Warehouses that palletize cartons with collaborative arms need a vacuum gripper plate: a flat, multi-cup tool that bolts to the wrist and lifts a carton by its top. Cartons vary in size, their tops bulge or sag, and smaller ones leave part of the face uncovered. People work beside the arm, so the load must stay up when the current fails, and no free air jet may reach them. The hall is dry but full of carton dust, so staff must be able to clean the air passages with hand tools.

The arm offers compressed air, a 24 V supply and a signal cable at its wrist. The gripper must release on command, report when a load is held, and show its vacuum to a person standing nearby.

The wrist face follows ISO 9409-1-50-4-M6: a 31.5 H7 bore, a 6 mm pin hole and M6 threads on a 50 mm circle. Our arms have three more M6 threads between those four. The air hose ends in a male G1/4 fitting, the cable in an 8-pole, A-coded M12 socket.

| Target or limit | Value |
|---|---|
| Yearly volume | 1,000 |
| Gripping face | 400 x 280 mm |
| Wrist face to free cup lips | at most 200 mm |
| Mass | at most 4 kg |
| Payload, face fully covered | 20 kg, lifted at 5 m/s² |
| Payload, half of the face covered | 10 kg, lifted at 5 m/s² |
| Holding force over load | at least 2 |
| Snagged carton, pull at a short edge | 300 N, 60 N m at the wrist |
| Sideways push on the plate, by itself | 150 N |
| Unevenness of carton tops | 15 mm |
| Time to grip | at most 0.6 s |
| Air supply | 4 to 6 bar |
| Air used at 5 bar | at most 320 l/min, free air |
| Electric supply | 24 V, at most 2.5 W |

The designer's answer:

**What the cartons ask**

20 kg lifted at 5 m/s² pulls with 20 x (9.81 + 5) = 296 N, so I use 300 N and need 600 N of holding force. Half a face with 10 kg needs about 300 N. The snagged carton sets the structure: 300 N at 200 mm is 60 N m. The sideways push makes only 150 N x 129.5 mm = 19 N m at the wrist.

**1. Vacuum from compressed air, made in the gripper**

An electric pump loses at once. Drawing 115 l/min at -30 kPa takes 0.0019 m³/s x 30,000 Pa = 57 W, and I have 2.5 W. Ejectors need no current.

- Three multistage cartridges lie side by side. One ejector with the same total throat area would be √3 times larger: about 155 mm long and 31 mm thick, against 90 and 18 mm.
- Each drive nozzle has a 1.3 mm throat. At 6 bar absolute it passes 1.33 mm² x 6 bar x 0.197 l/s = 1.57 l/s, so three use 282 l/min.
- Throats of 3.3, 5 and 7.5 mm follow in line. The later stages reuse the jet for high flow at shallow vacuum, and rubber flaps shut them off as it deepens.

**2. Forty-five cups in staggered rows**

A square grid at 50.4 mm pitch fits 8 x 5 = 40 cups. Staggering brings the rows to 44.5 mm, so six rows of eight and seven fit, with 7.2 mm between cups. Each polyurethane bellows is 43.2 mm across and folds by 18 mm. With an effective diameter of 25 mm, a cup holds 491 mm² x 0.03 MPa = 14.7 N at -30 kPa, and 45 hold 660 N.

**3. A small hole behind every cup**

Check valves would mean 45 moving parts in carton dust. Instead each aluminium nipple has a fixed 0.7 mm restrictor behind a bought screen. An open cup then leaks about 3.45 l/min, so 24 open cups cost 83 l/min, within the 96 l/min that the ejectors should draw at -30 kPa on a 4 bar supply. With 0.8 mm they would cost 108 l/min, too much there. Blow-off air clears the screens outward.

**4. The plate is the vacuum chamber**

At -60 kPa the air presses on 0.385 x 0.265 m with 6.1 kN. Walls alone would not carry that, so 27 posts and 24 screw bosses stand between roof and floor.

- The shell is moulded in glass-filled polyamide. Its 3 mm roof weighs 0.46 kg; in aluminium it would weigh 0.91 kg. Ribs stop 7 mm above the floor, so air passes under them.
- The floor is 3 mm aluminium sheet, because 45 pressed nipples need firm seats.
- A 4 mm aluminium spreader inside the roof takes the six M5 screws to the housing. Brass sleeves carry their 5 kN clamping force past the plastic.

**5. A stem that clears the gauge**

A flat adapter would be lighter and shorter, but the gauge rises 44 mm above the housing and reaches to 28 mm from the tool axis, under the wrist. The stem is therefore 60 mm high.

- Its shaft is 30 mm outside and 20 mm inside: 60,000 N mm / 2,127 mm³ = 28 MPa, where 6061-T6 yields at about 275 MPa.
- A 40 mm spigot under the 5 mm foot makes it 11 mm thick below the shaft, where the foot bends.
- In the snag case, 300 N x 222 mm about the foot's edge puts about 900 N on each far foot screw. Tightened to 8 N m, an M6 clamps with about 6.7 kN.

**6. One machined block for all air passages**

The body, of aluminium 6061, holds cartridges, valves and ports, so no hoses join them. A casting would still need every bore cut. Moulded caps close both ends. The spigot's seat leaves 4 mm of metal over the vacuum room.

**7. Valves that hold the load without current**

A direct solenoid on a 6.8 mm seat would face 0.6 MPa x 36 mm² = 22 N, too much for a coil of about 1 W. Two 1 W pilot valves steer acetal pistons of 13.9 mm instead. At 4 bar the supply opens a piston with 0.4 MPa x 110 mm² = 44 N, against at most 25 N of spring and 11 N of ring drag. Without current the suction pilot vents, so suction stays on; the blow-off pilot presses, so blow-off stays shut.

**8. Exhaust, signals and leads**

The jets blow into a foam-lined silencer cap, strike a foam baffle and leave through three 9 mm holes. There, at 6 bar, (282 + 115) x 7/6 = 463 l/min through 191 mm² is still a jet of 40 m/s, so a hood, moulded in one with the cap, turns it down onto the plate. Its mouth of 62 x 8.2 mm slows the air to about 15 m/s; its back pressure and the draught past the plate's edge have to be tested, as has the air that blow-off sends out of uncovered cups. The valve cap covers one board with vacuum sensor, switch and valve drivers. A short silicone tube brings it the vacuum. Three plugged leads go to the M12 plug and the two coils, and the signal lead has slack so that the cap can come off.

**How the pieces are made**

- *Milled:* body and pilot plate. Cross-drillings come before the bores that they enter are reamed.
- *Turned:* stem, sleeves, nipples, pistons and retaining caps. The stem's spigots are cut in one chucking, so that they run true.
- *Injection moulded:* shell, caps, nozzles and cups. The caps have 0.6° of draft, the shell's side walls 1°. A side core forms the exhaust hood.
- *Laser-cut:* floor, spreader and the two gaskets with narrow webs. The floor's 45 nipple seats are then reamed to H7.
- *Die-cut:* floor seal and silencer foam.
- *Pressed rubber:* stage flaps.
- *Coiled:* valve springs, from stainless wire.
- *Etched and soldered:* control board.
- *Bought:* gauge, pilot valves, M12 plug, sensor, O-rings, plugs, screens, inserts and screws.

**Order of assembly**

1. Plug the body's galleries and fit the blow-off jet.
2. Press the drive nozzles into their sleeves, stretch the flaps onto the nozzle strings and lock these in. Insert the cartridges and screw in their retaining caps.
3. Fit pistons, springs, pilot plate, pilot valves and board. Plug in the leads and close the valve cap on its gasket.
4. Line the silencer cap and screw it on.
5. Bolt on the stem, with a straight key through holes in its flange.
6. Join the shell to the body with gasket, spreader and screws, at 5 N m.
7. Press nipples and screens into the floor, add the seal, and screw the floor on from the middle outward at 1.5 N m.
8. Push on the cups and screw in the gauge.

For cleaning, two screws free the silencer cap. Once its retaining cap is unscrewed, each nozzle string draws its whole cartridge out. Cups pull off by hand, and a brush reaches the screens through them.

**Check against the brief**

The gripper can't be used without the tank in its air supply.

| Target | Verdict |
|---|---|
| 1,000 a year | Met by the chosen processes |
| Face 400 x 280 mm | Met by the plate; the cups cover 396 x 266 mm of it |
| Height 200 mm | Met: 176 mm |
| Mass 4 kg | Estimated at 3.2 to 3.7 kg; to be weighed |
| 20 kg, factor 2 | 660 N against 300 N at -30 kPa; vacuum to be tested, also at 4 bar |
| 10 kg on half a face, factor 2 | 21 cups give 309 N against 148 N at -30 kPa; at 4 bar the 24 open cups leak 83 of the 96 l/min drawn; to be tested |
| 60 N m | Shaft and foot screws have margin; plate joints and endurance to be tested |
| 150 N sideways | 19 N m at the wrist, under a third of the snag case; to be tested with it |
| Unevenness 15 mm | Met: 18 mm of stroke |
| Grip in 0.6 s | Estimated at 0.3 to 0.57 s, of which the 18 cm³ of air from each cup take 0.31 s at 3.45 l/min. But that flow falls as a cup nears the chamber's pressure, so 0.6 s isn't shown on half a face at 4 bar: restrictor and chamber volume have to be worked out for it; to be tested at 4 bar, also on half a face |
| Supply 4 to 6 bar | Valves open at 4 bar; ejectors to be tested there |
| Air 320 l/min | 282 l/min worked out; to be tested |
| 24 V, 2.5 W | About 2.25 W worked out: two coils at 1 W and about 0.25 W for the board, without what the signal output feeds; to be measured |
| Wrist, hose and cable | Met: 31.47 mm spigot for the 31.5 H7 bore, 6 mm pin, seven M6 screws on 50 mm; G1/4 port; 8-pole, A-coded M12 plug |

**Trade-offs and open work**

- If the air supply fails, the load drops. Cartons leak, so a non-return valve would gain little; the cell must watch the supply pressure. So that the arm can still set the load down, the supply needs a tank behind a non-return valve: at 4 bar the nozzles use 282 x 5/6 = 235 l/min, which takes 3.9 l for each second, down to 3 bar. The manual asks for 24 l, which last 6 s, and for an arm that has the load down within that time once the supply falls below 4 bar. The valve stays open there, with 33 N against 25 N of spring; the grip has to be tested. But at 3 bar the ejectors draw only about 115 x 4/6 = 77 l/min, and half a face leaks 83 l/min at -30 kPa, so its factor of 2 is lost: the tank must be sized anew, to end nearer 4 bar. If a power cut stops arm and compressor together, the load drops once the tank is used up. That is still open: the buyer must say how long the load has to stay up, and the tank must grow to suit.
- Suction runs whenever air is on and current is off, which uses air.
- The half-face case has little flow to spare, and a porous carton may use it up. At 4 bar the ejectors draw only about 115 x 5/6 = 96 l/min, and 24 open cups leak 83 l/min of that. The load-held signal leaves the works set to -30 kPa, where both payloads have their factor of 2; at -45 kPa it could stay silent on such cartons. But it can't tell how much of the face is covered: at 6 bar the ejectors draw about 115 x 7/6 = 134 l/min and 38 open cups leak 131 l/min, so seven covered cups may already give the signal, with only 103 N. The cell must see to it that each carton covers enough cups for its weight. The signal has to be tested at 6 bar, also without a carton, when 45 open cups leak 155 l/min and should keep it off.
- The shaft's root at the foot is a weak spot. With a radius of 1 mm I estimate up to 138 MPa there at 60 N m, so it has 3 mm, for which the screw heads leave room. Only an endurance test can clear it.
- The sound level is unmeasured; readings beside the arm are due before release.

design.py (build123d, millimetres) builds the pieces and their assembly, and ends with product, the parts list, where each made piece names the folder of its shop programs. Its other words: bodies: what moves as one, the first standing still; joins: how the copies of a body hold; joints: a tree, each at 0 in the pose drawn; holds_by: the pair that keeps a setting, or hand, or load; stops: copies that meet at the end of a range; springs: their two ends; cables: drawn only; order: each copy with the way it comes from, and how far; show: about six seconds of the product at work; stands: false if it is held, hung or bolted down; mounted: what a wall, door or bench holds; hosted: borne by the machine named in part_of; part_of: the larger machine; limbs: a latch, tab or flap that bends as part of its piece; carries: the load of its use; yearly: how many are made in a year; spec: the ratings, loads, sizes and flows of such a product; turn: leaves its place by turning; drives: what moves each axis; tools: tool points with their payload; tolerances: datums, sizes and fits that matter, by piece. Part 1 of 2:

FILE: design.py
"""Vacuum area gripper, 400 x 280, for a collaborative arm: three multistage ejectors, two piloted poppet valves, 45 bellows cups."""
from math import copysign, cos, radians, sin, tan

from build123d import *


# Threads: major diameter, pitch, tap drill
M2, M3, M4, M5, M6 = (2, 0.4, 1.6), (3, 0.5, 2.5), (4, 0.7, 3.3), (5, 0.8, 4.2), (6, 1, 5)
M8_FINE, M12_FINE, M20_FINE = (8, 1, 7), (12, 1, 11), (20, 1, 19)
G1_8, G1_4 = (9.73, 0.907, 8.8), (13.16, 1.337, 11.8)  # ISO 228
CLEARANCE = {2: 2.2, 3: 3.4, 4: 4.5, 5: 5.5, 6: 6.6}
DRILL_POINT, TAP_RUNOUT, REAM_STOCK = 140, 2, 0.3  # degrees; pitches drilled below a thread; left for the reamer
DRAFT, SHELL_DRAFT = 0.6, 1
GASKET_T, BODY_GAP, VALVE_CAP_SEAM = 1.5, 1, 1  # gaskets of closed-cell nitrile under the body and the valve cap, free and squeezed
RING_CORD, RING_GROOVE, RING_SEAT_H = 1.5, 2, 1.2  # O-rings, the width of their grooves, the depth of their seats in a face
RING_BORES = {"nose": 9.5, "sleeve": 15.5, "piston": 11, "spigot": 13.5, "port": 3}  # stock sizes, which cling to their places
LEAD_IN, THREAD_LEAD = 0.5, 0.7

# Cups: six staggered rows of eight and seven
CUP_PITCH, ROW_PITCH, ROWS, CUPS_IN_ROW = 50.4, 44.5, 6, 8
CUPS = [((i - (CUPS_IN_ROW - 1 - row % 2) / 2) * CUP_PITCH, (row - (ROWS - 1) / 2) * ROW_PITCH)
        for row in range(ROWS) for i in range(CUPS_IN_ROW - row % 2)]
CUP_D, CUP_H, CUP_WALL, LIP_T = 43.2, 43, 1, 0.6  # polyurethane of 60 Shore A
WAIST_D, WAIST_Z, FOLD_PITCH, RIM_Z, RIM_H = 23, 7, 14.5, 11.6, 3.8
NECK_D, NECK_TOP_D, NECK_Z, NECK_BORE, NECK_L = 17.4, 16, 37, 9.2, 7
CUP_STROKE = 18  # until the folds close
NIPPLE_SEAT, NIPPLE_PRESS, NIPPLE_FLANGE_D, NIPPLE_FLANGE_T, NIPPLE_SHOULDER_D, NIPPLE_SHOULDER_L = 13, 0.06, 14.6, 1, 12.7, 3.5
NIPPLE_D, NIPPLE_BORE, NIPPLE_BORE_L, RESTRICTOR_D = 9.5, 6.4, 13.5, 0.7
BARB_D, BARB_TIP_D, BARB_L, BARB_LAND = 11, 8.8, 1.8, 0.3
SCREEN_SEAT, SCREEN_PRESS, SCREEN_T = 7, 0.1, 1.5  # the dust screen in each nipple's mouth

# Plate
PLATE_L, PLATE_W, PLATE_H, PLATE_WALL = 400, 280, 27.5, 3
END_R, EDGE_R = 10, 5  # on the plate and the housing alike
PLATE_Z = CUP_H + NIPPLE_SHOULDER_L
ROOF_Z = PLATE_H - PLATE_WALL
LEDGE_L, LEDGE_W, LEDGE_H, LEDGE_PLAY = 204, 2.4, 1.8, 0.2
FLOOR_L, FLOOR_W, FLOOR_T, FLOOR_R = 392.4, 272.4, 3, 3
NIPPLE_L = FLOOR_T + NIPPLE_SHOULDER_L + NECK_L + BARB_L
SEAL_L, SEAL_W, SEAL_R, SEAL_RIB_T = 385, 265, 7, 2  # centre line and tip of the shell's sealing rib
SEAL_STRIP_W, SEAL_T, SEAL_GAP = 6, 3, 2  # the closed-cell frame under it, free and squeezed; the rib may stray 2 to each side
SEAL_RIB_Z = FLOOR_T + SEAL_GAP
RIB_T, RIB_Z = 1.5, 10  # the air passes under the ribs
RIB_XS, RIB_YS = [i * CUP_PITCH for i in range(-3, 4)], [j * ROW_PITCH for j in range(-2, 3)]
BAY_X0, BAY_X1 = -69, CUP_PITCH  # the spreader's bay has no ribs
POST_D, POST_BORE, BOSS_D = 7, 4, 10
INSERT_HOLE, INSERT_L, INSERT_FLANGE_D, INSERT_FLANGE_T = 5.6, 8, 7.9, 1.1  # the floor bears on the flange, and no preload pulls on the boss
BOSS_INSET = 8.7  # of the outer screws from the seal
EDGE_X, EDGE_Y = SEAL_L / 2 - BOSS_INSET, SEAL_W / 2 - BOSS_INSET
FLOOR_SCREWS = sorted({(sx * x, sy * y) for sx in (-1, 1) for sy in (-1, 1) for x, y in (
    (0.75 * CUP_PITCH, EDGE_Y), (2.25 * CUP_PITCH, EDGE_Y), (EDGE_X, EDGE_Y), (EDGE_X, ROW_PITCH),
    (2 * CUP_PITCH, ROW_PITCH), (CUP_PITCH, ROW_PITCH))})
LOCATING_SCREWS = [(x, y) for x, y in FLOOR_SCREWS if abs(x) == CUP_PITCH]  # their close holes centre the floor
FLOOR_HOLE_D = 5.3  # the other holes are wide, for the scatter of the long moulding
POSTS = [(x, y) for x in RIB_XS for y in RIB_YS if (x, y) not in FLOOR_SCREWS]
SPREADER_X0, SPREADER_X1, SPREADER_W, SPREADER_T, SPREADER_R = -65, 44, 82, 4, 5
SPREADER_EYE_X, SPREADER_EYE_L, SPREADER_EYE_W, SPREADER_POST_D = -39, 36, 50, 8
SPACER_D, SPACER_BORE, SPACER_L, SPACER_SEAT, SPACER_LEAD = 9, 5.8, PLATE_WALL + BODY_GAP, 8.9, 0.3
RAILS, RAIL_L, RAIL_W = [(BAY_X0, 0), (36, 0)], 76, 3  # the body stands on them, beside its gasket

# Housing; heights count from the body's underside
HOUSING_L, HOUSING_W, HOUSING_H, CAP_WALL = 220, 82, 41, 2.5
BODY_X0, BODY_X1 = -74, 39.5
BODY_Z = PLATE_Z + PLATE_H + BODY_GAP
TOP_Z = BODY_Z + HOUSING_H
VALVE_CAP_L, SILENCER_CAP_L = HOUSING_L / 2 + BODY_X0, HOUSING_L / 2 - BODY_X1
VENT_D, VENT_PITCH, VENT_Z, WELL_Z = 9, 25.5, 15, 29
HOOD_L, HOOD_W, HOOD_Z0, HOOD_Z1, HOOD_R, HOOD_SKIN = 11, 67, 6, 22.5, 2, 0.3  # below the screw wells; the skin on the end wall gives the side core its draft
VENTS = [(i * VENT_PITCH, VENT_Z) for i in (-1, 0, 1)]
SILENCER_WELLS = [(i * VENT_PITCH / 2, WELL_Z) for i in (-1, 1)]
CAP_ROOT_R, WELL_WALL, WELL_SPIGOT_D, WELL_SPIGOT_L, WELL_SEAT_D, WELL_SEAT_L = 1, 1.7, 7.6, 1.5, 8, 1.8
VALVE_WELLS, VALVE_WELL_D = [(-31.5, 9.5), (31.5, 9.5)], 6.5  # low, clear of the connector and all leads
TRIMMER_AT, TRIMMER_HOLE = (0, 9.5), 5  # the vacuum switch is set through this hole, which a vent plug shuts
PAD_L, PAD_W, PAD_T, PAD_X = 46, 70, 3, 9
LINER_H, LINER_T, BAFFLE_T, BAFFLE_H, BAFFLE_EAR = 29, 6, 6, 19, 11
BODY_SCREWS, BODY_GASKET_RIM = [(x, y) for x in (-56, -23.5, 25.5) for y in (-34, 34)], 7
POCKET_X0, POCKET_X1, POCKET_W, POCKET_H, POCKET_R = -17, 21, 71, 23.5, 8.5  # the vacuum room round the cartridges
DOME_W, DOME_H = 35, 30.5
POCKET_X, POCKET_L = (POCKET_X0 + POCKET_X1) / 2, POCKET_X1 - POCKET_X0
WINDOWS, WINDOW_L, WINDOW_W, WINDOW_R = [(POCKET_X, -17), (POCKET_X, 17)], 28, 18, 3

# Stem: ISO 9409-1-50-4-M6, with three more holes between those four
STEM_H, STEM_D, STEM_BORE, STEM_ROOT_R = 60, 30, 20, 3
FLANGE_D, FLANGE_T, FLANGE_PCD = 63, 5, 50
FLANGE_ROOT_R = 3  # under the flange, inside the ring of screw heads
ROBOT_SPIGOT_D, ROBOT_SPIGOT_H, PIN_D, PIN_L = 31.47, 3, 6, 10  # for the wrist's 31.5 H7 bore
FLANGE_SCREWS = [(FLANGE_PCD / 2 * sin(radians(a)), FLANGE_PCD / 2 * cos(radians(a))) for a in range(45, 360, 45)]
PIN_AT, PIN_HOLE_D = (0, FLANGE_PCD / 2), 5.98  # 0.016 to 0.032 tight on an m6 pin
FOOT_L, FOOT_W, FOOT_T, FOOT_R = 44, 71, 5, 3
FOOT_SCREWS = [(x, y) for x in (-12.5, 12.5) for y in (-24.5, 24.5)]
DRIVER_HOLE_D = 6.4  # in the flange over each foot screw, for a straight 5 mm hexagon blade
FOOT_SEAT_D, FOOT_SEAT_H, FOOT_SPIGOT_D, FOOT_SPIGOT_H, PIN_SEAT_D = 40, 6.5, 39.93, 6, 6.2  # the spigot also stiffens the foot under the shaft's root

# Ports on the body's top
PORT_X, GAUGE_Y, GAUGE_LINE_D = -47.5, -12, 4
GAUGE_D, GAUGE_DEPTH, GAUGE_RISE, DIAL_D, GAUGE_FOOT_D = 38.5, 27, 25, 35, 15
DIAL_SINK, DIAL_T, SCALE_R, SCALE_SWEEP, POINTER_LEAN = 2, 0.4, 12.4, 270, 47
INLET_SEAT_D, INLET_SEAT_H = 21, 0.5  # G1/4 port to ISO 1179-1; its fitting comes with the arm's hose
TEST_PORT_X, TEST_SEAT_D, TEST_SEAT_H, TEST_LINE_D = -67, 9, 2.5, 2
SPARE_PORT, SPARE_SEAT_D, SPARE_SEAT_H, SPARE_LINE_D = (0, -33.5), 13, 4.2, 3
CONNECTOR_X, CONNECTOR_Y, CONNECTOR_H, CONNECTOR_NUT_AF, CONNECTOR_NUT_H = -89.5, 28.5, 14.5, 14, 3
CONNECTOR_HOLE, CONNECTOR_FLANGE_D, CONNECTOR_FLANGE_T, CONNECTOR_FLAT, CONNECTOR_TAIL_D, CONNECTOR_TAIL = 12.2, 14, 2.5, 6.2, 6, 7
CONNECTOR_RIB_T, CONNECTOR_RIB_X = 1.8, 10  # beside the flange's flat, from the cap's end wall to this far from the body

# Ejector cartridges; lengths count from the sleeve's shoulder at POCKET_X0
EJECTOR_PITCH, EJECTOR_Z = 21.5, 13
EJECTOR_YS = [-EJECTOR_PITCH, 0, EJECTOR_PITCH]
EJECTOR_BORE, NOSE_BORE, NOSE_MOUTH_D, NOSE_BORE_L, EJECTOR_THREAD_L, SLIP = 18, 12, 13.5, 18.6, 8.6, 0.06
DRIVE_GALLERY_X, DRIVE_GALLERY_D, PLUG_L = -32.5, 5.5, 8
NOSE_L, SLEEVE_L, SLEEVE_D, SLEEVE_BORE, SLEEVE_FLOOR, LAND_AT = 11.5, 47.5, 16.5, 13.5, 2, 38
NOSE_RING, NOSE_RING_AT, LAND_RING, LAND_RING_AT = 9.6, -7.5, 15.6, 41.5
SLEEVE_WINDOWS = [(4.5, 4), (18, 6), (34.5, 6)]  # place, diameter
KEY_D, KEY_AT, KEY_SLOT_W, KEY_ENTRY_X, KEY_ENTRY_W, KEY_TURN = 2.2, 44.9, 2.5, -3.4, 4, 27  # the bayonet by which the string draws its sleeve out
NOZZLE_SEAT, NOZZLE_PRESS, NOZZLE_COLLAR_D, NOZZLE_COLLAR_T, NOZZLE_SHANK, NOZZLE_L = 7, 0.1, 9, 1.2, 6, 9  # the drive air presses it onto its collar
NOZZLE_TIP_D, NOZZLE_INLET, NOZZLE_INLET_L, NOZZLE_THROAT, NOZZLE_EXIT = 3.4, 4, 4, 1.3, 1.9
NOZZLE_INLET_CONE, NOZZLE_EXIT_CONE = 60, 12  # a Laval nozzle for Mach 2.3; included angles
STAGES = [(-1, 19.5, 3.3, 3.8), (23, 39.5, 5, 6), (43.2, 77, 7.5, 9.6)]  # from, to, throat, mouth
BELL_D, MIXER_END, GUIDE_D, GUIDE_L = 4.3, 8, 6.8, 2.5  # the first nozzle's inlet and mixing length, and the ribs that centre it on the jet
STRING_WALL, STRING_PLUG_D, STRING_FLANGE_D, STRING_FLANGE_T, FIN_T = 1.1, 13.3, 17.8, 2, 1.6
DISCS, DISC_D, DISC_T, DISC_CONE = [6.2, 23], 11.5, 2, 1.7  # a collar stretches by a quarter over them
COLLAR_BORE, COLLAR_FLATS, COLLAR_D, COLLAR_L = 9.5, 8, 14.1, 2
TONGUE_L, TONGUE_W, TONGUE_T, TONGUE_ROOT, TONGUE_LIFT = 12, 9, 0.8, 3.6, 10
RETAINER_L, RETAINER_AF, RETAINER_HEX_L, RETAINER_BORE, RETAINER_BORE_L, RETAINER_EYE = 9, 16, 6, 15, 7, 12

# Valves; places are (y, z) on the body's end
SUCTION_VALVE, BLOW_VALVE = (EJECTOR_PITCH, EJECTOR_Z), (0, 23)
VALVES = [SUCTION_VALVE, BLOW_VALVE]
VALVE_BORE, VALVE_REAM_L, VALVE_DEPTH, VALVE_STROKE, VALVE_MOUTH_D, VALVE_RING_SEAT = 14, 22.5, 33, 3.5, 14.7, 17.7
SEAT_D, SEAT_CONE_D, SEAT_L, JET_L, JET_D, SUPPLY_GALLERY_D = 6.8, 10, 6, 6, 1.5, 4
LID_SPIGOT_D, LID_SPIGOT_H = 13.8, 3  # they locate the pilot plate, carry its O-rings, and stop the pistons short of these
PISTON_L, PISTON_D = VALVE_DEPTH - LID_SPIGOT_H - VALVE_STROKE, VALVE_BORE - 0.1  # acetal in an anodised bore
PISTON_HEAD_L, PISTON_WAIST_D, PISTON_STOP_D, PISTON_STOP_T, PISTON_RING, PISTON_RING_AT = 15, 7, 12, 2, 11.4, 18
SEAT_RING, SEAT_CORD, SEAT_NECK_D, PISTON_TIP_D, PISTON_TIP_L, PISTON_TIP_LEAD = 4, 2, 4.2, 6.4, 3.6, 1  # the tip reaches past the middle of the stretched ring
SPRING_D, SPRING_WIRE, SPRING_COILS, SPRING_FREE = 8, 0.9, 8, 24.5  # 2 N/mm: 25 N open and 18 N shut, against 5 to 11 N of the ring's drag
SPRING_POCKET_D, SPRING_POCKET_L, SPRING_MOUTH_D = 8.4, 12, 11
SPRING_L = SPRING_POCKET_L + VALVE_STROKE
PILOT_FEED, PILOT_EXHAUST, SENSOR_PORT, LINE_D = (13, 22.5), (8.5, 13.5), (GAUGE_Y, 11), 2.5
LID_PORTS, PORT_RING_SEAT = [PILOT_FEED, PILOT_EXHAUST, SENSOR_PORT], RING_BORES["port"] + 2 * RING_CORD
EXHAUST_X = -65.3  # the pilots' air leaves under the body, between rail and gasket, outside the cap
LID_W, LID_H, LID_T, LID_R = 76.4, 35.4, 8, 3.5
LID_SCREWS = [(34, 27), (3, 7), (-9, 33.5), (-27, 20)]
PILOT_L, PILOT_W, PILOT_H, PILOT_NOSE, PILOT_PORT_PITCH, PILOT_PORT_D, PILOT_SCREW_PITCH = 23, 10, 12.5, 6, 3.3, 1.2, 6
PILOT_YS, PILOT_Z = [20, 0], 18  # the working ports: suction, blow-off; the pressure port lies above each, the exhaust port below
LID_GALLERY_ZS, LID_GALLERY_D, LID_GALLERY_L, LID_PLUG_L = [PILOT_Z + PILOT_PORT_PITCH, PILOT_Z - PILOT_PORT_PITCH], 3, 38.8, 4
WORKING_PORTS, GALLERY_PORTS = [(y, PILOT_Z) for y in PILOT_YS], [(y, z) for y in PILOT_YS for z in LID_GALLERY_ZS]
WORK_LINE_D, WORK_LINE_L = 2, 4.5  # the working ports widen toward the pistons
PILOT_SCREWS = [(y + k * PILOT_SCREW_PITCH / 2, PILOT_Z) for y in PILOT_YS for k in (-1, 1)]
TUBE_D, TUBE_BORE, TUBE_L, TUBE_SEAT_D, TUBE_SEAT_L = 6, 2.5, 15, 5.6, 4
STANDOFFS, STANDOFF_L, STANDOFF_STUD = [(10, 33), (10, 8), (-20, 8)], 15, 4.5
BOARD_W, BOARD_Z0, BOARD_Z1, BOARD_T, BOARD_NOTCH_W, BOARD_NOTCH_H, BOARD_HOLE = 48, 4, 37.5, 1.6, 5, 8, 3.2
SOCKET_DEPTH, SOCKET_H, SOCKET_PITCH, SOCKET_INSET, PLUG_OUT = 4.1, 4.25, 1.25, 1, 2  # JST GH
SIGNAL_SOCKET, SUCTION_SOCKET, BLOW_SOCKET = (-1, 31), (1, 19.5), (-1, 19.5)  # side of the board, height

# Drillings of the body. Galleries: x, the (y, z) where they end, diameter. Ports: place, seat, thread, line below it
GALLERIES = [(DRIVE_GALLERY_X, (EJECTOR_YS[0], EJECTOR_Z), DRIVE_GALLERY_D), (PORT_X, BLOW_VALVE, SUPPLY_GALLERY_D)]
TOP_PORTS = {"inlet": ((PORT_X, SUCTION_VALVE[0]), (INLET_SEAT_D, INLET_SEAT_H), G1_4, (SEAT_D, HOUSING_H - EJECTOR_Z)),
             "test": ((TEST_PORT_X, PILOT_FEED[0]), (TEST_SEAT_D, TEST_SEAT_H), M5, (TEST_LINE_D, HOUSING_H - PILOT_FEED[1])),
             "spare": (SPARE_PORT, (SPARE_SEAT_D, SPARE_SEAT_H), M8_FINE, (SPARE_LINE_D, HOUSING_H - POCKET_H))}
THREAD_DEPTH = {"foot": 12.6, "body": 9.5, "silencer": 10.8, "lid": 7, "gauge": 9.5, "inlet": 12.1, "test": 8.3, "spare": 13.8,
                "plug": 9.6, "lid plug": 5.2, "pilot": 4.2, "standoff": 5.3, "jet": VALVE_DEPTH + SEAT_L + JET_L + 1.6}

UP, DOWN, REAR, FRONT, RIGHT, LEFT = (0, 0, 1), (0, 0, -1), (0, 1, 0), (0, -1, 0), (1, 0, 0), (-1, 0, 0)
ON_END, HANGING = (Align.CENTER, Align.CENTER, Align.MIN), (Align.CENTER, Align.CENTER, Align.MAX)


def half_section(points):
    """The outline (radius, height) of a piece that is round about z."""
    with BuildSketch(Plane.XZ) as sketch:
        with BuildLine():
            Polyline(*points, close=True)
        make_face()
    return sketch.sketch


def facing(way, *points):
    """Places on a face that looks that way."""
    return Locations(*[Plane(point, z_dir=way).location for point in points])


def drilled(d, depth, point=DRILL_POINT, sink=0):
    """The room that a drill leaves below z = 0, with its mouth chamfered by sink."""
    mouth = [(d / 2 + sink, 0), (d / 2, -sink)] if sink else [(d / 2, 0)]
    with BuildPart() as hole:
        revolve(half_section([(0, 0), *mouth, (d / 2, -depth), (0, -depth - d / 2 / tan(radians(point / 2)))]), Axis.Z)
    return hole.part


def tapped(thread, depth):
    """A blind tapped hole below z = 0."""
    d, pitch, core = thread
    return drilled(d, depth, 180) + drilled(core, depth + TAP_RUNOUT * pitch)


def lean(length, angle=DRAFT):
    return length * tan(radians(angle))


def plate_form(inset):
    """The plate's outside, or with inset its room: a large radius on the short top edges, a small one round the long sides."""
    with BuildPart() as block:
        with BuildSketch():
            Rectangle(PLATE_L - 2 * inset, PLATE_W - 2 * inset)
        extrude(amount=PLATE_H - inset, taper=SHELL_DRAFT)
        fillet(block.edges().filter_by(Axis.Y).group_by(Axis.Z)[-1], END_R - inset)
        sides = block.faces().sort_by(Axis.Y)
        fillet([e for side in (sides[0], sides[-1]) for e in side.edges() if e.center().Z > 1], EDGE_R - inset)
    return block.part


def cap_form(length, inset):
    """An end cap's outside, or with inset its room; the mouth lies at x = 0."""
    with BuildPart() as form:
        with BuildSketch(Plane.YZ), Locations((0, HOUSING_H / 2)):
            Rectangle(HOUSING_W - 2 * inset, HOUSING_H - 2 * inset)
        extrude(amount=length - inset, taper=DRAFT)
        fillet(form.faces().sort_by(Axis.X)[-1].edges().sort_by(Axis.Z)[-1], END_R - inset)
        sides = form.faces().sort_by(Axis.Y)
        fillet([e for side in (sides[0], sides[-1]) for e in side.edges() if e.center().X > 1 and e.center().Z > EDGE_R], EDGE_R - inset)
    return form.part


# ---- Plate

def shell_skin():
    """The plate's outside, with the ledges that locate the housing, and the rails that bear it."""
    with BuildPart() as skin:
        add(plate_form(0))
        with BuildSketch(Plane.XY.offset(PLATE_H)), GridLocations(0, HOUSING_W + 2 * LEDGE_PLAY + LEDGE_W, 1, 2):
            SlotOverall(LEDGE_L, LEDGE_W)
        extrude(amount=LEDGE_H, taper=3)
        fillet(skin.edges().group_by(Axis.Z)[-1], 0.9)
        with BuildSketch(Plane.XY.offset(PLATE_H)), Locations(*RAILS):
            SlotOverall(RAIL_L, RAIL_W, rotation=90)
        extrude(amount=BODY_GAP, taper=3)
    return skin.part


def rib(start, end):
    """A drafted rib under the shell's roof, between two points of the plan."""
    run, root = Vector(*end) - Vector(*start), RIB_T / 2 + lean(ROOF_Z - RIB_Z)
    with BuildPart() as wall:
        with BuildSketch(Plane(start, x_dir=Vector(UP).cross(run), z_dir=run)):
            Polygon((-RIB_T / 2, RIB_Z), (RIB_T / 2, RIB_Z), (root, ROOF_Z), (-root, ROOF_Z), align=None)
        extrude(amount=run.length)
    return wall.part


def shell_room():
    """The vacuum chamber: the room under the roof, less sealing rib, ribs, posts and bosses"""
    rise = ROOF_Z - FLOOR_T
    with BuildPart() as seal_rib:
        for side, mode in ((1, Mode.ADD), (-1, Mode.SUBTRACT)):
            grow = side * (SEAL_RIB_T + 2 * lean(ROOF_Z - SEAL_RIB_Z))
            with BuildSketch(Plane((0, 0, ROOF_Z), x_dir=RIGHT, z_dir=DOWN)):
                RectangleRounded(SEAL_L + grow, SEAL_W + grow, SEAL_R + grow / 2)
            with BuildSketch(Plane((0, 0, SEAL_RIB_Z), x_dir=RIGHT, z_dir=DOWN)):
                RectangleRounded(SEAL_L + side * SEAL_RIB_T, SEAL_W + side * SEAL_RIB_T, SEAL_R + side * SEAL_RIB_T / 2)
            loft(ruled=True, mode=mode)
    x, y = PLATE_L / 2, PLATE_W / 2
    runs = [((-x, at), (x, at)) for at in RIB_YS if at] + [((-x, 0), (BAY_X0, 0)), ((BAY_X1, 0), (x, 0)), ((BAY_X0, -ROW_PITCH), (BAY_X0, ROW_PITCH))]
    for at in RIB_XS:
        runs += [((at, -y), (at, -ROW_PITCH)), ((at, ROW_PITCH), (at, y))] if BAY_X0 < at < BAY_X1 else [((at, -y), (at, y))]
    runs += [((at, edge), (at, y * edge / EDGE_Y)) for at, edge in FLOOR_SCREWS if abs(edge) == EDGE_Y]
    with BuildPart() as post:
        revolve(half_section([(0, 0), (POST_D / 2, 0), (POST_D / 2 + lean(rise), rise), (0, rise)]), Axis.Z)
    with BuildPart() as boss:
        revolve(half_section([(0, INSERT_FLANGE_T), (BOSS_D / 2, INSERT_FLANGE_T), (BOSS_D / 2 + lean(rise), rise), (0, rise)]), Axis.Z)
    with BuildPart() as post_bore:
        revolve(half_section([(0, 0), (POST_BORE / 2, 0), (POST_BORE / 2 - lean(rise), rise), (0, rise)]), Axis.Z)
    with BuildPart() as boss_bore:
        end = INSERT_FLANGE_T + INSERT_L + 1
        revolve(half_section([(0, 0), (INSERT_HOLE / 2, 0), (INSERT_HOLE / 2, end), (INSERT_HOLE / 2 - lean(rise - end), rise), (0, rise)]), Axis.Z)
    with BuildPart() as room:
        add(plate_form(PLATE_WALL))
        add([rib(*run) for run in runs], mode=Mode.SUBTRACT)
        add(seal_rib.part, mode=Mode.SUBTRACT)
        for places, outside, bore in ((POSTS, post, post_bore), (FLOOR_SCREWS, boss, boss_bore)):
            with Locations(*[(*p, FLOOR_T) for p in places]):
                add(outside.part, mode=Mode.SUBTRACT)
                add(bore.part)
    return room.part


def make_plate_shell():
    with BuildPart() as shell:
        add(shell_skin())
        add(shell_room(), mode=Mode.SUBTRACT)
        with BuildSketch(Plane.XY.offset(ROOF_Z)):  # suction windows, gauge port and spacer seats
            with Locations(*WINDOWS):
                RectangleRounded(WINDOW_L, WINDOW_W, WINDOW_R)
            with Locations((PORT_X, GAUGE_Y)):
                Circle(GAUGE_LINE_D / 2)
            with Locations(*BODY_SCREWS):
                Circle(SPACER_SEAT / 2)
        extrude(amount=PLATE_WALL, mode=Mode.SUBTRACT)
    return shell.part


def make_floor_plate():
    with BuildPart() as floor:
        with BuildSketch():
            RectangleRounded(FLOOR_L, FLOOR_W, FLOOR_R)
            for places, d in ((CUPS, NIPPLE_SEAT), (LOCATING_SCREWS, CLEARANCE[4]), (set(FLOOR_SCREWS) - set(LOCATING_SCREWS), FLOOR_HOLE_D)):
                with Locations(*places):
                    Circle(d / 2, mode=Mode.SUBTRACT)
        extrude(amount=FLOOR_T)
    return floor.part


def make_floor_seal():  # self-adhesive
    with BuildPart() as seal:
        with BuildSketch():
            RectangleRounded(SEAL_L + SEAL_STRIP_W, SEAL_W + SEAL_STRIP_W, SEAL_R + SEAL_STRIP_W / 2)
            RectangleRounded(SEAL_L - SEAL_STRIP_W, SEAL_W - SEAL_STRIP_W, SEAL_R - SEAL_STRIP_W / 2, mode=Mode.SUBTRACT)
        extrude(amount=SEAL_T)
    return seal.part


def make_spreader_plate():
    with BuildPart() as plate:
        with BuildSketch():
            with Locations(((SPREADER_X0 + SPREADER_X1) / 2, 0)):
                RectangleRounded(SPREADER_X1 - SPREADER_X0, SPREADER_W, SPREADER_R)
            with Locations(*WINDOWS):
                RectangleRounded(WINDOW_L, WINDOW_W, WINDOW_R, mode=Mode.SUBTRACT)
            with Locations((SPREADER_EYE_X, 0)):
                RectangleRounded(SPREADER_EYE_L, SPREADER_EYE_W, SPREADER_R, mode=Mode.SUBTRACT)
            with Locations(*BODY_SCREWS):
                Circle(CLEARANCE[5] / 2, mode=Mode.SUBTRACT)
            Circle(SPREADER_POST_D / 2, mode=Mode.SUBTRACT)
            with Locations(*[(x, side * ROW_PITCH) for x in (-CUP_PITCH, 0) for side in (-1, 1)]):  # room for the shell's bosses and posts
                Circle(BOSS_D / 2 + 1, mode=Mode.SUBTRACT)
        extrude(amount=SPREADER_T)
    return plate.part


def make_spacer_sleeve():  # knurled; sets the gasket's squeeze and keeps the screw's force off the plastic
    with BuildPart() as sleeve:
        add(plain_ring(SPACER_BORE, SPACER_D, SPACER_L))
        chamfer(sleeve.edges().group_by(Axis.Z)[-1].sort_by(SortBy.RADIUS)[-1], SPACER_LEAD)
    return sleeve.part


def make_body_gasket():
    with BuildPart() as gasket:
        with BuildSketch():
            with Locations(((BODY_SCREWS[0][0] + BODY_SCREWS[-1][0]) / 2, 0)):
                RectangleRounded(BODY_SCREWS[-1][0] - BODY_SCREWS[0][0] + 2 * BODY_GASKET_RIM, HOUSING_W - 0.8, SPREADER_R)
            with Locations((POCKET_X, 0)):
                RectangleRounded(WINDOW_L, 2 * WINDOWS[1][1] + WINDOW_W, WINDOW_R, mode=Mode.SUBTRACT)
            with Locations((PORT_X + SPREADER_R, 0)):
                RectangleRounded(WINDOW_L, SPREADER_EYE_W, SPREADER_R, mode=Mode.SUBTRACT)
            with Locations(*BODY_SCREWS):
                Circle(SPACER_D / 2, mode=Mode.SUBTRACT)
        extrude(amount=GASKET_T)
    return gasket.part


# ---- Cups

def cup_form(inside):
    """The bellows' outside, or the room in it, with the lip at z = 0."""
    wall = CUP_WALL * inside
    rim, waist = CUP_D / 2 - wall, WAIST_D / 2 - 2 * wall
    folds = [point for k in (0, FOLD_PITCH) for point in
             ((waist, WAIST_Z + k), (rim, RIM_Z + 0.6 * wall + k), (rim, RIM_Z + RIM_H - 0.6 * wall + k))]
    if inside:
        points = [(rim, 0), *folds, (NECK_D / 2 - wall / 2, CUP_H - NECK_L), (NECK_BORE / 2, CUP_H - NECK_L), (NECK_BORE / 2, CUP_H)]
    else:
        points = [(rim, 0), (rim, LIP_T), *folds, (NECK_D / 2, NECK_Z), (NECK_TOP_D / 2, CUP_H)]
    with BuildPart() as form:
        with BuildSketch(Plane.XZ) as section:
            Polygon((0, 0), *points, (0, CUP_H), align=None)
            fillet(section.vertices().filter_by(lambda v: v.Y > 1 and NECK_TOP_D / 2 < v.X < rim - 1), 1 + wall)
            fillet(section.vertices().filter_by(lambda v: v.Y > 1 and v.X > rim - 1), 1.6 - wall)
        revolve(axis=Axis.Z)
    return form.part


def make_suction_cup():
    with BuildPart() as cup:
        add(cup_form(False))
        add(cup_form(True), mode=Mode.SUBTRACT)
    return cup.part


def make_nipple():  # its restrictor limits the leak of an uncovered cup
    """Pressed through the floor from the chamber's side, z = 0, so that the load pulls its flange down; then the cup's shoulder, stub and barb."""
    seat, shoulder = (NIPPLE_SEAT + NIPPLE_PRESS) / 2, -FLOOR_T - NIPPLE_SHOULDER_L
    neck = shoulder - NECK_L
    with BuildPart() as nipple:
        revolve(half_section([(0, NIPPLE_FLANGE_T), (NIPPLE_FLANGE_D / 2, NIPPLE_FLANGE_T), (NIPPLE_FLANGE_D / 2, 0), (seat, 0), (seat, -FLOOR_T),
                              (NIPPLE_SHOULDER_D / 2, -FLOOR_T - 1), (NIPPLE_SHOULDER_D / 2, shoulder), (NIPPLE_D / 2, shoulder), (NIPPLE_D / 2, neck),
                              (BARB_D / 2, neck), (BARB_D / 2, neck - BARB_LAND), (BARB_TIP_D / 2, neck - BARB_L), (0, neck - BARB_L)]), Axis.Z)
        with facing(DOWN, (0, 0, neck - BARB_L)):
            add(drilled(SCREEN_SEAT, SCREEN_T, 180), mode=Mode.SUBTRACT)
            add(drilled(NIPPLE_BORE, NIPPLE_BORE_L), mode=Mode.SUBTRACT)
            Hole(RESTRICTOR_D / 2)
    return nipple.part


def make_dust_screen():
    """Ahead of the restrictor: each blow-off clears it outward, and a brush reaches it through the cup."""
    with BuildPart() as screen:
        Cylinder((SCREEN_SEAT + SCREEN_PRESS) / 2, SCREEN_T, align=ON_END)
        chamfer(screen.edges().sort_by(Axis.Z)[-1], 0.2)
        Hole(0.8)
        with PolarLocations(2, 6):
            Hole(0.8)
    return screen.part


# ---- Housing

def make_ejector_body():
    top, back, cut = HOUSING_H, HOUSING_W / 2, Mode.SUBTRACT
    with BuildPart() as body:
        with Locations((BODY_X0, 0, 0)):
            Box(BODY_X1 - BODY_X0, HOUSING_W, HOUSING_H, align=(Align.MIN, Align.CENTER, Align.MIN))
        fillet(body.edges().filter_by(Axis.X).group_by(Axis.Z)[-1], EDGE_R)

        # Underside: vacuum room, the plate's screws and the pilots' exhaust
        for width, height in ((POCKET_W, POCKET_H), (DOME_W, DOME_H)):
            with BuildSketch(), Locations((POCKET_X, 0)):
                RectangleRounded(POCKET_L, width, POCKET_R)
            extrude(amount=height, mode=cut)
        with facing(DOWN, *[(x, y, 0) for x, y in BODY_SCREWS]):
            add(tapped(M5, THREAD_DEPTH["body"]), mode=cut)
        with facing(DOWN, (EXHAUST_X, PILOT_EXHAUST[0], 0)):
            add(drilled(LINE_D, PILOT_EXHAUST[1]), mode=cut)

        # Silencer end: cartridge bores with lead-ins for their O-rings, and the cap's screws
        with facing(RIGHT, *[(BODY_X1, y, EJECTOR_Z) for y in EJECTOR_YS]):
            add(drilled(M20_FINE[0], EJECTOR_THREAD_L, 180), mode=cut)
            add(drilled(M20_FINE[2], EJECTOR_THREAD_L + TAP_RUNOUT * M20_FINE[1], 60), mode=cut)
            add(drilled(EJECTOR_BORE, BODY_X1 - POCKET_X, 180), mode=cut)
        with facing(RIGHT, *[(POCKET_X, y, EJECTOR_Z) for y in EJECTOR_YS]):
            add(drilled(EJECTOR_BORE - REAM_STOCK, POCKET_L / 2, 180), mode=cut)
            add(drilled(NOSE_MOUTH_D, POCKET_L / 2, 60), mode=cut)
            add(drilled(NOSE_BORE, POCKET_L / 2 + NOSE_L + 1, 180), mode=cut)
            add(drilled(NOSE_BORE - REAM_STOCK, POCKET_L / 2 + NOSE_BORE_L, 180), mode=cut)
        with facing(RIGHT, *[(BODY_X1, y, z) for y, z in SILENCER_WELLS]):
            add(drilled(WELL_SEAT_D, WELL_SEAT_L, 180), mode=cut)
            add(tapped(M4, THREAD_DEPTH["silencer"]), mode=cut)

        # Valve end: piston bores and seats, blow-off jet, pilot and sensor lines, each with the seat of its O-ring
        with facing(LEFT, *[(BODY_X0, y, z) for y, z in VALVES]):
            add(drilled(VALVE_RING_SEAT, RING_SEAT_H, 180), mode=cut)
            add(drilled(VALVE_MOUTH_D, RING_SEAT_H, 60), mode=cut)
            add(drilled(VALVE_BORE, VALVE_REAM_L, 180), mode=cut)
            add(drilled(VALVE_BORE - REAM_STOCK, VALVE_DEPTH, 180), mode=cut)
            add(drilled(SEAT_CONE_D, VALVE_DEPTH, 90), mode=cut)
            add(drilled(SEAT_D, VALVE_DEPTH + SEAT_L, 180), mode=cut)
        with facing(LEFT, (BODY_X0, *BLOW_VALVE)):
            add(drilled(M6[0], THREAD_DEPTH["jet"], 180), mode=cut)
            add(drilled(M6[2], POCKET_X0 - BODY_X0 + 1), mode=cut)
        with facing(LEFT, (BODY_X0, *PILOT_FEED), (BODY_X0, *SENSOR_PORT)):
            add(drilled(LINE_D, PORT_X - BODY_X0), mode=cut)
        with facing(LEFT, (BODY_X0, *PILOT_EXHAUST)):
            add(drilled(LINE_D, EXHAUST_X - BODY_X0), mode=cut)
        with facing(LEFT, *[(BODY_X0, y, z) for y, z in LID_PORTS]):
            add(drilled(PORT_RING_SEAT, RING_SEAT_H, 180), mode=cut)
        with facing(LEFT, *[(BODY_X0, y, z) for y, z in LID_SCREWS]):
            add(tapped(M3, THREAD_DEPTH["lid"]), mode=cut)

        # Rear: the plugged galleries of drive air and supply air
        for x, (y, z), d in GALLERIES:
            with facing(REAR, (x, back, z)):
                add(tapped(M8_FINE, THREAD_DEPTH["plug"]), mode=cut)
                add(drilled(d, back - y), mode=cut)

        # Top: the stem's seat, gauge, air inlet, supply test port and spare vacuum port
        with facing(UP, (0, 0, top)):
            add(drilled(FOOT_SEAT_D, FOOT_SEAT_H, 180), mode=cut)
        with facing(UP, (*PIN_AT, top)):
            add(drilled(PIN_SEAT_D, PIN_L - FOOT_T + 1, sink=LEAD_IN), mode=cut)
        with facing(UP, *[(x, y, top) for x, y in FOOT_SCREWS]):
            add(tapped(M6, THREAD_DEPTH["foot"]), mode=cut)
        with facing(UP, (PORT_X, GAUGE_Y, top)):
            add(tapped(G1_8, THREAD_DEPTH["gauge"]), mode=cut)
            add(drilled(GAUGE_LINE_D, top), mode=cut)
        for name, (at, counterbore, size, line) in TOP_PORTS.items():
            with facing(UP, (*at, top)):
                add(drilled(*counterbore, 180), mode=cut)
                add(tapped(size, THREAD_DEPTH[name]), mode=cut)
                add(drilled(*line), mode=cut)
    return body.part


def cap_room(length, wells, d, start):
    """The room in an end cap, less the tubes of its screw wells, which begin at x = start."""
    with BuildPart() as room:
        add(cap_form(length, CAP_WALL))
        fillet(room.faces().sort_by(Axis.Z)[0].edges().filter_by(lambda e: e.center().X > 1), CAP_ROOT_R)
        with BuildSketch(Plane.YZ.offset(length)), Locations(*wells):
            Circle(d / 2 + WELL_WALL)
        extrude(amount=start - length, taper=DRAFT, mode=Mode.SUBTRACT)
    return room.part


def well_bores(length, wells, d, start):
    """The screw wells, open toward a cap's end face."""
    with BuildPart() as bores:
        with BuildSketch(Plane.YZ.offset(length)), Locations(*wells):
            Circle(d / 2)
        extrude(amount=start + CAP_WALL - length, taper=DRAFT)
    return bores.part


SILENCER_CAP, VALVE_CAP = (SILENCER_CAP_L, SILENCER_WELLS, VENT_D, 0), (VALVE_CAP_L, VALVE_WELLS, VALVE_WELL_D, LID_T)
CONNECTOR_SEAT = Location((BODY_X0 - CONNECTOR_X, -CONNECTOR_Y, HOUSING_H - lean(BODY_X0 - CONNECTOR_X)), (0, DRAFT, 0))


def make_silencer_cap():
    with BuildPart() as hood:  # open below, it turns the exhaust down onto the plate
        with BuildSketch(Plane.YZ.offset(SILENCER_CAP_L)), Locations((0, (HOOD_Z0 + HOOD_Z1) / 2)):
            Rectangle(HOOD_W, HOOD_Z1 - HOOD_Z0)
        extrude(amount=HOOD_L, taper=DRAFT)
        fillet(hood.edges().filter_by(lambda e: e.center().X > SILENCER_CAP_L + 1 and e.center().Z > HOOD_Z0 + 1), HOOD_R)
        with BuildSketch(Plane.XY.offset(HOOD_Z0 - 1)), Locations((SILENCER_CAP_L + HOOD_SKIN, 0)):
            Rectangle(HOOD_L - HOOD_SKIN - CAP_WALL, HOOD_W - 2 * CAP_WALL, align=(Align.MIN, Align.CENTER))
        extrude(amount=HOOD_Z1 - CAP_WALL - HOOD_Z0 + 1, taper=DRAFT, mode=Mode.SUBTRACT)
    with BuildPart() as cap:
        add(cap_form(SILENCER_CAP_L, 0))
        add(hood.part)
        add(cap_room(*SILENCER_CAP), mode=Mode.SUBTRACT)
        add(well_bores(*SILENCER_CAP), mode=Mode.SUBTRACT)
        with BuildSketch(Plane.YZ), Locations(*SILENCER_WELLS):  # spigots locate it on the body
            Circle(WELL_SPIGOT_D / 2)
        extrude(amount=-WELL_SPIGOT_L, taper=5)
        with BuildSketch(Plane.YZ), Locations(*SILENCER_WELLS):
            Circle(CLEARANCE[4] / 2)
        extrude(amount=CAP_WALL, both=True, mode=Mode.SUBTRACT)
        with BuildSketch(Plane.YZ.offset(SILENCER_CAP_L)), Locations(*VENTS):
            Circle(VENT_D / 2)
        extrude(amount=CAP_WALL, both=True, mode=Mode.SUBTRACT)
    return cap.part


def valve_cap_room():
    """The valve cap's room, less the rib that keeps the connector from turning"""
    face = CONNECTOR_FLAT - CONNECTOR_Y + 0.15 - lean(VALVE_CAP_L - CONNECTOR_SEAT.position.X)
    with BuildPart() as room:
        add(cap_room(*VALVE_CAP))
        with BuildSketch(Plane.YZ.offset(VALVE_CAP_L)), Locations((face, HOUSING_H)):
            Rectangle(CONNECTOR_RIB_T, CAP_WALL + CONNECTOR_FLANGE_T, align=(Align.MIN, Align.MAX))
        extrude(amount=CONNECTOR_RIB_X - VALVE_CAP_L, taper=DRAFT, mode=Mode.SUBTRACT)
    return room.part


def make_valve_cap():
    """It seats on its wells, and its rim presses the gasket."""
    with BuildPart() as cap:
        add(cap_form(VALVE_CAP_L, 0))
        add(valve_cap_room(), mode=Mode.SUBTRACT)
        add(well_bores(*VALVE_CAP), mode=Mode.SUBTRACT)
        split(bisect_by=Plane.YZ.offset(VALVE_CAP_SEAM))
        with BuildSketch(Plane.YZ.offset(LID_T)), Locations(*VALVE_WELLS):
            Circle(CLEARANCE[3] / 2)
        extrude(amount=CAP_WALL, mode=Mode.SUBTRACT)
        with BuildSketch(Plane.YZ.offset(VALVE_CAP_L)), Locations(TRIMMER_AT):
            Circle(TRIMMER_HOLE / 2)
        extrude(amount=-CAP_WALL, mode=Mode.SUBTRACT)
        with Locations(CONNECTOR_SEAT.position):
            Cylinder(CONNECTOR_HOLE / 2, 3 * CAP_WALL, mode=Mode.SUBTRACT)
    return cap.part


def make_cap_gasket():  # it clings round the pilot plate
    with BuildPart() as gasket:
        with BuildSketch() as outline, Locations((0, HOUSING_H / 2)):
            Rectangle(HOUSING_W - 0.4, HOUSING_H - 0.4)
            fillet(outline.vertices().group_by(Axis.Y)[0], CAP_ROOT_R)
            fillet(outline.vertices().group_by(Axis.Y)[-1], EDGE_R)
            RectangleRounded(LID_W, LID_H, LID_R, mode=Mode.SUBTRACT)
        extrude(amount=GASKET_T)
    return gasket.part


def make_vent_plug():  # its membrane keeps dust out and gives the sensor the room's pressure
    r = TRIMMER_HOLE / 2
    with BuildPart() as plug:
        revolve(half_section([(0, 1), (r + 1.5, 1), (r + 1.5, 0), (r, 0), (r, -CAP_WALL), (r + 0.4, -CAP_WALL), (r - 0.4, -CAP_WALL - 1.5),
                              (1, -CAP_WALL - 1.5), (1, 0.4), (0, 0.4)]), Axis.Z)
    return plug.part


def foam_pad(length, width, thickness):
    with BuildPart() as pad:
        with BuildSketch():
            RectangleRounded(length, width, 1, align=(Align.MIN, Align.CENTER))
        extrude(amount=thickness)
    return pad.part


def make_silencer_floor_pad():
    return foam_pad(PAD_L, PAD_W, PAD_T)


def make_silencer_side_pad():
    return foam_pad(PAD_L, LINER_H, LINER_T)


def make_silencer_baffle():  # the jets strike it, and leave over it between its ears
    width = HOUSING_W - 2 * CAP_WALL - 1
    with BuildPart() as baffle:
        with BuildSketch() as outline:
            Rectangle(width, HOUSING_H - 2 * CAP_WALL - 1, align=(Align.CENTER, Align.MIN))
            with Locations((0, BAFFLE_H)):
                Rectangle(width - 2 * BAFFLE_EAR, HOUSING_H, align=(Align.CENTER, Align.MIN), mode=Mode.SUBTRACT)
            fillet(outline.vertices(), EDGE_R - CAP_WALL)
        extrude(amount=BAFFLE_T)
    return baffle.part


def make_stem():
    top, bore = STEM_H + ROBOT_SPIGOT_H, STEM_BORE / 2
    with BuildPart() as stem:
        with BuildSketch():
            RectangleRounded(FOOT_L, FOOT_W, FOOT_R)
        extrude(amount=FOOT_T)
        revolve(half_section([(0, -FOOT_SPIGOT_H), (FOOT_SPIGOT_D / 2 - LEAD_IN, -FOOT_SPIGOT_H), (FOOT_SPIGOT_D / 2, LEAD_IN - FOOT_SPIGOT_H),
                              (FOOT_SPIGOT_D / 2, 0), (STEM_D / 2, 0), (STEM_D / 2, STEM_H - FLANGE_T), (FLANGE_D / 2, STEM_H - FLANGE_T),
                              (FLANGE_D / 2, STEM_H), (ROBOT_SPIGOT_D / 2, STEM_H), (ROBOT_SPIGOT_D / 2, top - LEAD_IN),
                              (ROBOT_SPIGOT_D / 2 - LEAD_IN, top), (0, top)]), Axis.Z)
        for end, radius in ((0, STEM_ROOT_R), (-1, FLANGE_ROOT_R)):
            fillet(stem.edges().filter_by(GeomType.CIRCLE).filter_by(lambda e: abs(e.radius - STEM_D / 2) < 0.01).sort_by(Axis.Z)[end], radius)
        with Locations((0, 0, top)):
            Hole(bore)
        with Locations((*PIN_AT, STEM_H)):
            Hole(PIN_HOLE_D / 2)
        with Locations(*[(x, y, STEM_H) for x, y in FLANGE_SCREWS], *[(x, y, FOOT_T) for x, y in FOOT_SCREWS]):
            Hole(CLEARANCE[6] / 2, FLANGE_T)
        with Locations(*[(x, y, STEM_H) for x, y in FOOT_SCREWS]):
            Hole(DRIVER_HOLE_D / 2, FLANGE_T)
    return stem.part


# ---- Ejector cartridge, along z from the sleeve's shoulder

def groove(d, root, at):
    """An O-ring groove in an outline of diameter d that runs toward +z."""
    return [(d / 2, at - RING_GROOVE / 2), (root / 2, at - RING_GROOVE / 2), (root / 2, at + RING_GROOVE / 2), (d / 2, at + RING_GROOVE / 2)]


def make_ejector_sleeve():
    nose, land = NOSE_BORE - SLIP, EJECTOR_BORE - SLIP
    with BuildPart() as sleeve:
        revolve(half_section([(NOZZLE_SEAT / 2, -NOSE_L), (nose / 2 - LEAD_IN, -NOSE_L), (nose / 2, LEAD_IN - NOSE_L),
                              *groove(nose, NOSE_RING, NOSE_RING_AT), (nose / 2, 0), (SLEEVE_D / 2, 0), (SLEEVE_D / 2, LAND_AT), (land / 2, LAND_AT + 1),
                              *groove(land, LAND_RING, LAND_RING_AT), (land / 2, SLEEVE_L), (SLEEVE_BORE / 2 + LEAD_IN, SLEEVE_L),
                              (SLEEVE_BORE / 2, SLEEVE_L - LEAD_IN), (SLEEVE_BORE / 2, SLEEVE_FLOOR), (NOZZLE_SEAT / 2, SLEEVE_FLOOR)]), Axis.Z)
        with BuildSketch(Plane.XZ):
            for at, d in SLEEVE_WINDOWS:
                with Locations((0, at)):
                    Circle(d / 2)
        extrude(amount=EJECTOR_BORE, both=True, mode=Mode.SUBTRACT)
        with BuildSketch(Plane.XZ):  # the bayonet, whose end clocks the nozzle string
            with Locations((KEY_ENTRY_X / 2, KEY_AT)):
                SlotCenterToCenter(-KEY_ENTRY_X, KEY_SLOT_W)
            with Locations((KEY_ENTRY_X, SLEEVE_L)):
                RectangleRounded(KEY_ENTRY_W, 2 * (SLEEVE_L - KEY_AT) + KEY_SLOT_W, KEY_SLOT_W / 2)
        extrude(amount=-EJECTOR_BORE, mode=Mode.SUBTRACT)
    return sleeve.part


def make_drive_nozzle():
    shank = (NOZZLE_SEAT + NOZZLE_PRESS) / 2
    with BuildPart() as nozzle:
        revolve(half_section([(0, -NOZZLE_COLLAR_T), (NOZZLE_COLLAR_D / 2, -NOZZLE_COLLAR_T), (NOZZLE_COLLAR_D / 2, 0), (shank, 0),
                              (shank, NOZZLE_SHANK), (NOZZLE_TIP_D / 2, NOZZLE_L), (0, NOZZLE_L)]), Axis.Z)
        with facing(DOWN, (0, 0, -NOZZLE_COLLAR_T)):
            add(drilled(NOZZLE_INLET, NOZZLE_INLET_L, NOZZLE_INLET_CONE), mode=Mode.SUBTRACT)
        with Locations((0, 0, NOZZLE_L)):
            CounterSinkHole(NOZZLE_THROAT / 2, NOZZLE_EXIT / 2, counter_sink_angle=NOZZLE_EXIT_CONE)
    return nozzle.part


def string_bore():
    """The way of the jet through the three nozzles: bell mouth, mixing length, and from there wider all along."""
    (start, end, throat, mouth), *later = STAGES
    with BuildPart() as bore:
        revolve(half_section([(0, start), (BELL_D / 2, start), (throat / 2 + lean(MIXER_END), 0), (throat / 2, MIXER_END), (mouth / 2, end),
                              *[p for a, b, d0, d1 in later for p in ((d0 / 2, a), (d1 / 2, b))], (0, later[-1][1])]), Axis.Z)
    return bore.part


def collar_seat():
    """The neck that a flap's collar grips; its two flats keep the tongues over the sleeve's windows."""
    with BuildSketch() as neck:
        Circle(COLLAR_BORE / 2)
        Rectangle(COLLAR_D, COLLAR_FLATS, mode=Mode.INTERSECT)
    return neck.sketch


def make_nozzle_string():
    """Three nozzles in one piece; two fins bridge the suction gaps, and a key locks it in the sleeve's bayonet."""
    plug, disc = STRING_PLUG_D / 2, DISC_D / 2
    with BuildPart() as string:
        for start, end, throat, mouth in STAGES:
            revolve(half_section([(0, start), (throat / 2 + STRING_WALL, start), (mouth / 2 + STRING_WALL, end), (0, end)]), Axis.Z)
        inlet, guide = STAGES[0][0], GUIDE_D / 2
        for plane in (Plane.XZ, Plane.YZ):
            with BuildSketch(plane):
                Polygon((LEAD_IN - guide, inlet), (guide - LEAD_IN, inlet), (guide, inlet + 1), (guide, inlet + GUIDE_L), (-guide, inlet + GUIDE_L),
                        (-guide, inlet + 1), align=None)
            extrude(amount=STRING_WALL / 2, both=True)
        for at, (start, *_) in zip(DISCS, STAGES[1:]):
            neck, lip = at + DISC_T, at + DISC_T + COLLAR_L + 0.4
            revolve(half_section([(0, at), (disc - DISC_CONE, at), (disc, at + DISC_CONE), (disc, neck), (0, neck)]), Axis.Z)
            extrude(Plane.XY.offset(neck) * collar_seat(), lip - neck)
            with Locations((0, 0, lip)):
                Cylinder(disc, 1, align=ON_END)
            with BuildSketch(Plane.XZ), Locations((0, lip + LEAD_IN)):
                Rectangle(DISC_D - 0.4, start + DISC_CONE - lip - LEAD_IN, align=(Align.CENTER, Align.MIN))
            extrude(amount=FIN_T / 2, both=True)
        revolve(half_section([(0, STAGES[2][0]), (plug - LEAD_IN, STAGES[2][0]), (plug, STAGES[2][0] + LEAD_IN), (plug, SLEEVE_L),
                              (STRING_FLANGE_D / 2, SLEEVE_L), (STRING_FLANGE_D / 2, SLEEVE_L + STRING_FLANGE_T), (0, SLEEVE_L + STRING_FLANGE_T)]), Axis.Z)
        with BuildSketch(Plane.XZ), Locations((0, KEY_AT)):
            Circle(KEY_D / 2)
        extrude(amount=-SLEEVE_D / 2)
        add(string_bore(), mode=Mode.SUBTRACT)
    return string.part

def make_stage_flap():
    """A collar that seals one stage from the next, with two tongues that lie inside the sleeve's windows. The first stage is always open."""
    with BuildPart() as flap:
        with BuildSketch(Plane.XY.offset(COLLAR_L)):
            Circle(SLEEVE_BORE / 2)
            Circle(SLEEVE_BORE / 2 - TONGUE_T, mode=Mode.SUBTRACT)
            Rectangle(TONGUE_W, 2 * SLEEVE_BORE, mode=Mode.INTERSECT)
        extrude(amount=TONGUE_L)
        revolve(half_section([(0, 0), (SLEEVE_BORE / 2, 0), (COLLAR_D / 2, COLLAR_L / 2), (SLEEVE_BORE / 2, COLLAR_L), (0, COLLAR_L)]), Axis.Z)
        extrude(collar_seat(), COLLAR_L, mode=Mode.SUBTRACT)
    return flap.part


def make_retaining_cap():
    with BuildPart() as cap:
        Cylinder(M20_FINE[0] / 2, RETAINER_L, align=ON_END)
        chamfer(cap.edges().sort_by(Axis.Z)[0], THREAD_LEAD)
        with BuildSketch(Plane.XY.offset(RETAINER_L)):
            RegularPolygon(RETAINER_AF / 2, 6, major_radius=False)
        extrude(amount=RETAINER_HEX_L)
        with facing(DOWN, (0, 0, 0)):
            add(drilled(RETAINER_BORE, RETAINER_BORE_L), mode=Mode.SUBTRACT)
            Hole(RETAINER_EYE / 2)
    return cap.part


# ---- Valves and electrics

def make_valve_piston():
    """The stop face lies at z = 0 and the nose, which carries the seat ring, points to +z."""
    head, front = PISTON_D, PISTON_HEAD_L - PISTON_L
    with BuildPart() as piston:
        revolve(half_section([(0, -PISTON_L), (head / 2 - LEAD_IN, -PISTON_L), (head / 2, LEAD_IN - PISTON_L), *groove(head, PISTON_RING, -PISTON_RING_AT),
                              (head / 2, front - LEAD_IN), (head / 2 - LEAD_IN, front), (PISTON_WAIST_D / 2, front), (PISTON_WAIST_D / 2, -PISTON_STOP_T),
                              (PISTON_STOP_D / 2, -PISTON_STOP_T), (PISTON_STOP_D / 2, 0), (SEAT_NECK_D / 2, 0), (SEAT_NECK_D / 2, SEAT_CORD),
                              (PISTON_TIP_D / 2, SEAT_CORD), (PISTON_TIP_D / 2, PISTON_TIP_L - PISTON_TIP_LEAD),
                              (PISTON_TIP_D / 2 - PISTON_TIP_LEAD, PISTON_TIP_L), (0, PISTON_TIP_L)]), Axis.Z)
        with facing(DOWN, (0, 0, -PISTON_L)):
            add(drilled(SPRING_POCKET_D, SPRING_POCKET_L, 180, (SPRING_MOUTH_D - SPRING_POCKET_D) / 2), mode=Mode.SUBTRACT)
    return piston.part


def make_valve_spring():
    return plain_ring(SPRING_D - 2 * SPRING_WIRE, SPRING_D, SPRING_L)


def make_pilot_plate():
    """Shuts the piston bores, leads the pilots' air and exhaust, and carries the pilot valves, the board and the cap; z = 0 lies on the body."""
    cut, outer = Mode.SUBTRACT, lambda places: facing(DOWN, *[(*p, -LID_T) for p in places])
    with BuildPart() as plate:
        with BuildSketch(), Locations((0, HOUSING_H / 2)):
            RectangleRounded(LID_W, LID_H, LID_R)
        extrude(amount=-LID_T)
        chamfer(plate.edges().group_by(Axis.Z)[0], LEAD_IN)
        with Locations(*VALVES):
            Cylinder(LID_SPIGOT_D / 2, LID_SPIGOT_H, align=ON_END)
        chamfer(plate.edges().group_by(Axis.Z)[-1], LEAD_IN)
        with facing(RIGHT, *[(LID_W / 2, z, -LID_T / 2) for z in LID_GALLERY_ZS]):
            add(tapped(M4, THREAD_DEPTH["lid plug"]), mode=cut)
            add(drilled(LID_GALLERY_D, LID_GALLERY_L), mode=cut)
        with Locations(PILOT_FEED, PILOT_EXHAUST):
            add(drilled(LINE_D, LID_T / 2), mode=cut)
        with Locations(*[(*p, LID_SPIGOT_H) for p in WORKING_PORTS]):
            add(drilled(WORK_LINE_D, WORK_LINE_L), mode=cut)
        with outer(GALLERY_PORTS):
            add(drilled(PILOT_PORT_D, LID_T / 2), mode=cut)
        for places, d in ((WORKING_PORTS, PILOT_PORT_D), (LID_SCREWS, CLEARANCE[3]), (VALVE_WELLS, M3[0]), ([SENSOR_PORT], LINE_D)):
            with outer(places):
                Hole(d / 2)
        with outer([SENSOR_PORT]):
            add(drilled(TUBE_SEAT_D, TUBE_SEAT_L, 180, LEAD_IN), mode=cut)
        with outer(PILOT_SCREWS):
            add(tapped(M2, THREAD_DEPTH["pilot"]), mode=cut)
        with outer(STANDOFFS):
            add(tapped(M3, THREAD_DEPTH["standoff"]), mode=cut)
    return plate.part


def make_pilot_valve(normally_open):
    """A 10 mm solenoid valve on its three ports (exhaust, work, pressure along y), with the passage that is open without current."""
    with BuildPart() as valve:
        with Locations((0, -PILOT_NOSE, 0)):
            Box(PILOT_W, PILOT_L, PILOT_H, align=(Align.CENTER, Align.MIN, Align.MIN))
        chamfer(valve.edges().filter_by(Axis.Z), LEAD_IN)
        with facing(DOWN, *[(0, k * PILOT_PORT_PITCH, 0) for k in (-1, 0, 1)]):
            add(drilled(PILOT_PORT_D, 5), mode=Mode.SUBTRACT)
        with Locations((0, PILOT_PORT_PITCH / 2 if normally_open else -PILOT_PORT_PITCH / 2, 3.5)):
            Cylinder(0.5, PILOT_PORT_PITCH, rotation=(90, 0, 0), mode=Mode.SUBTRACT)
        with GridLocations(PILOT_SCREW_PITCH, 0, 2, 1):
            Hole(CLEARANCE[2] / 2)
    return valve.part
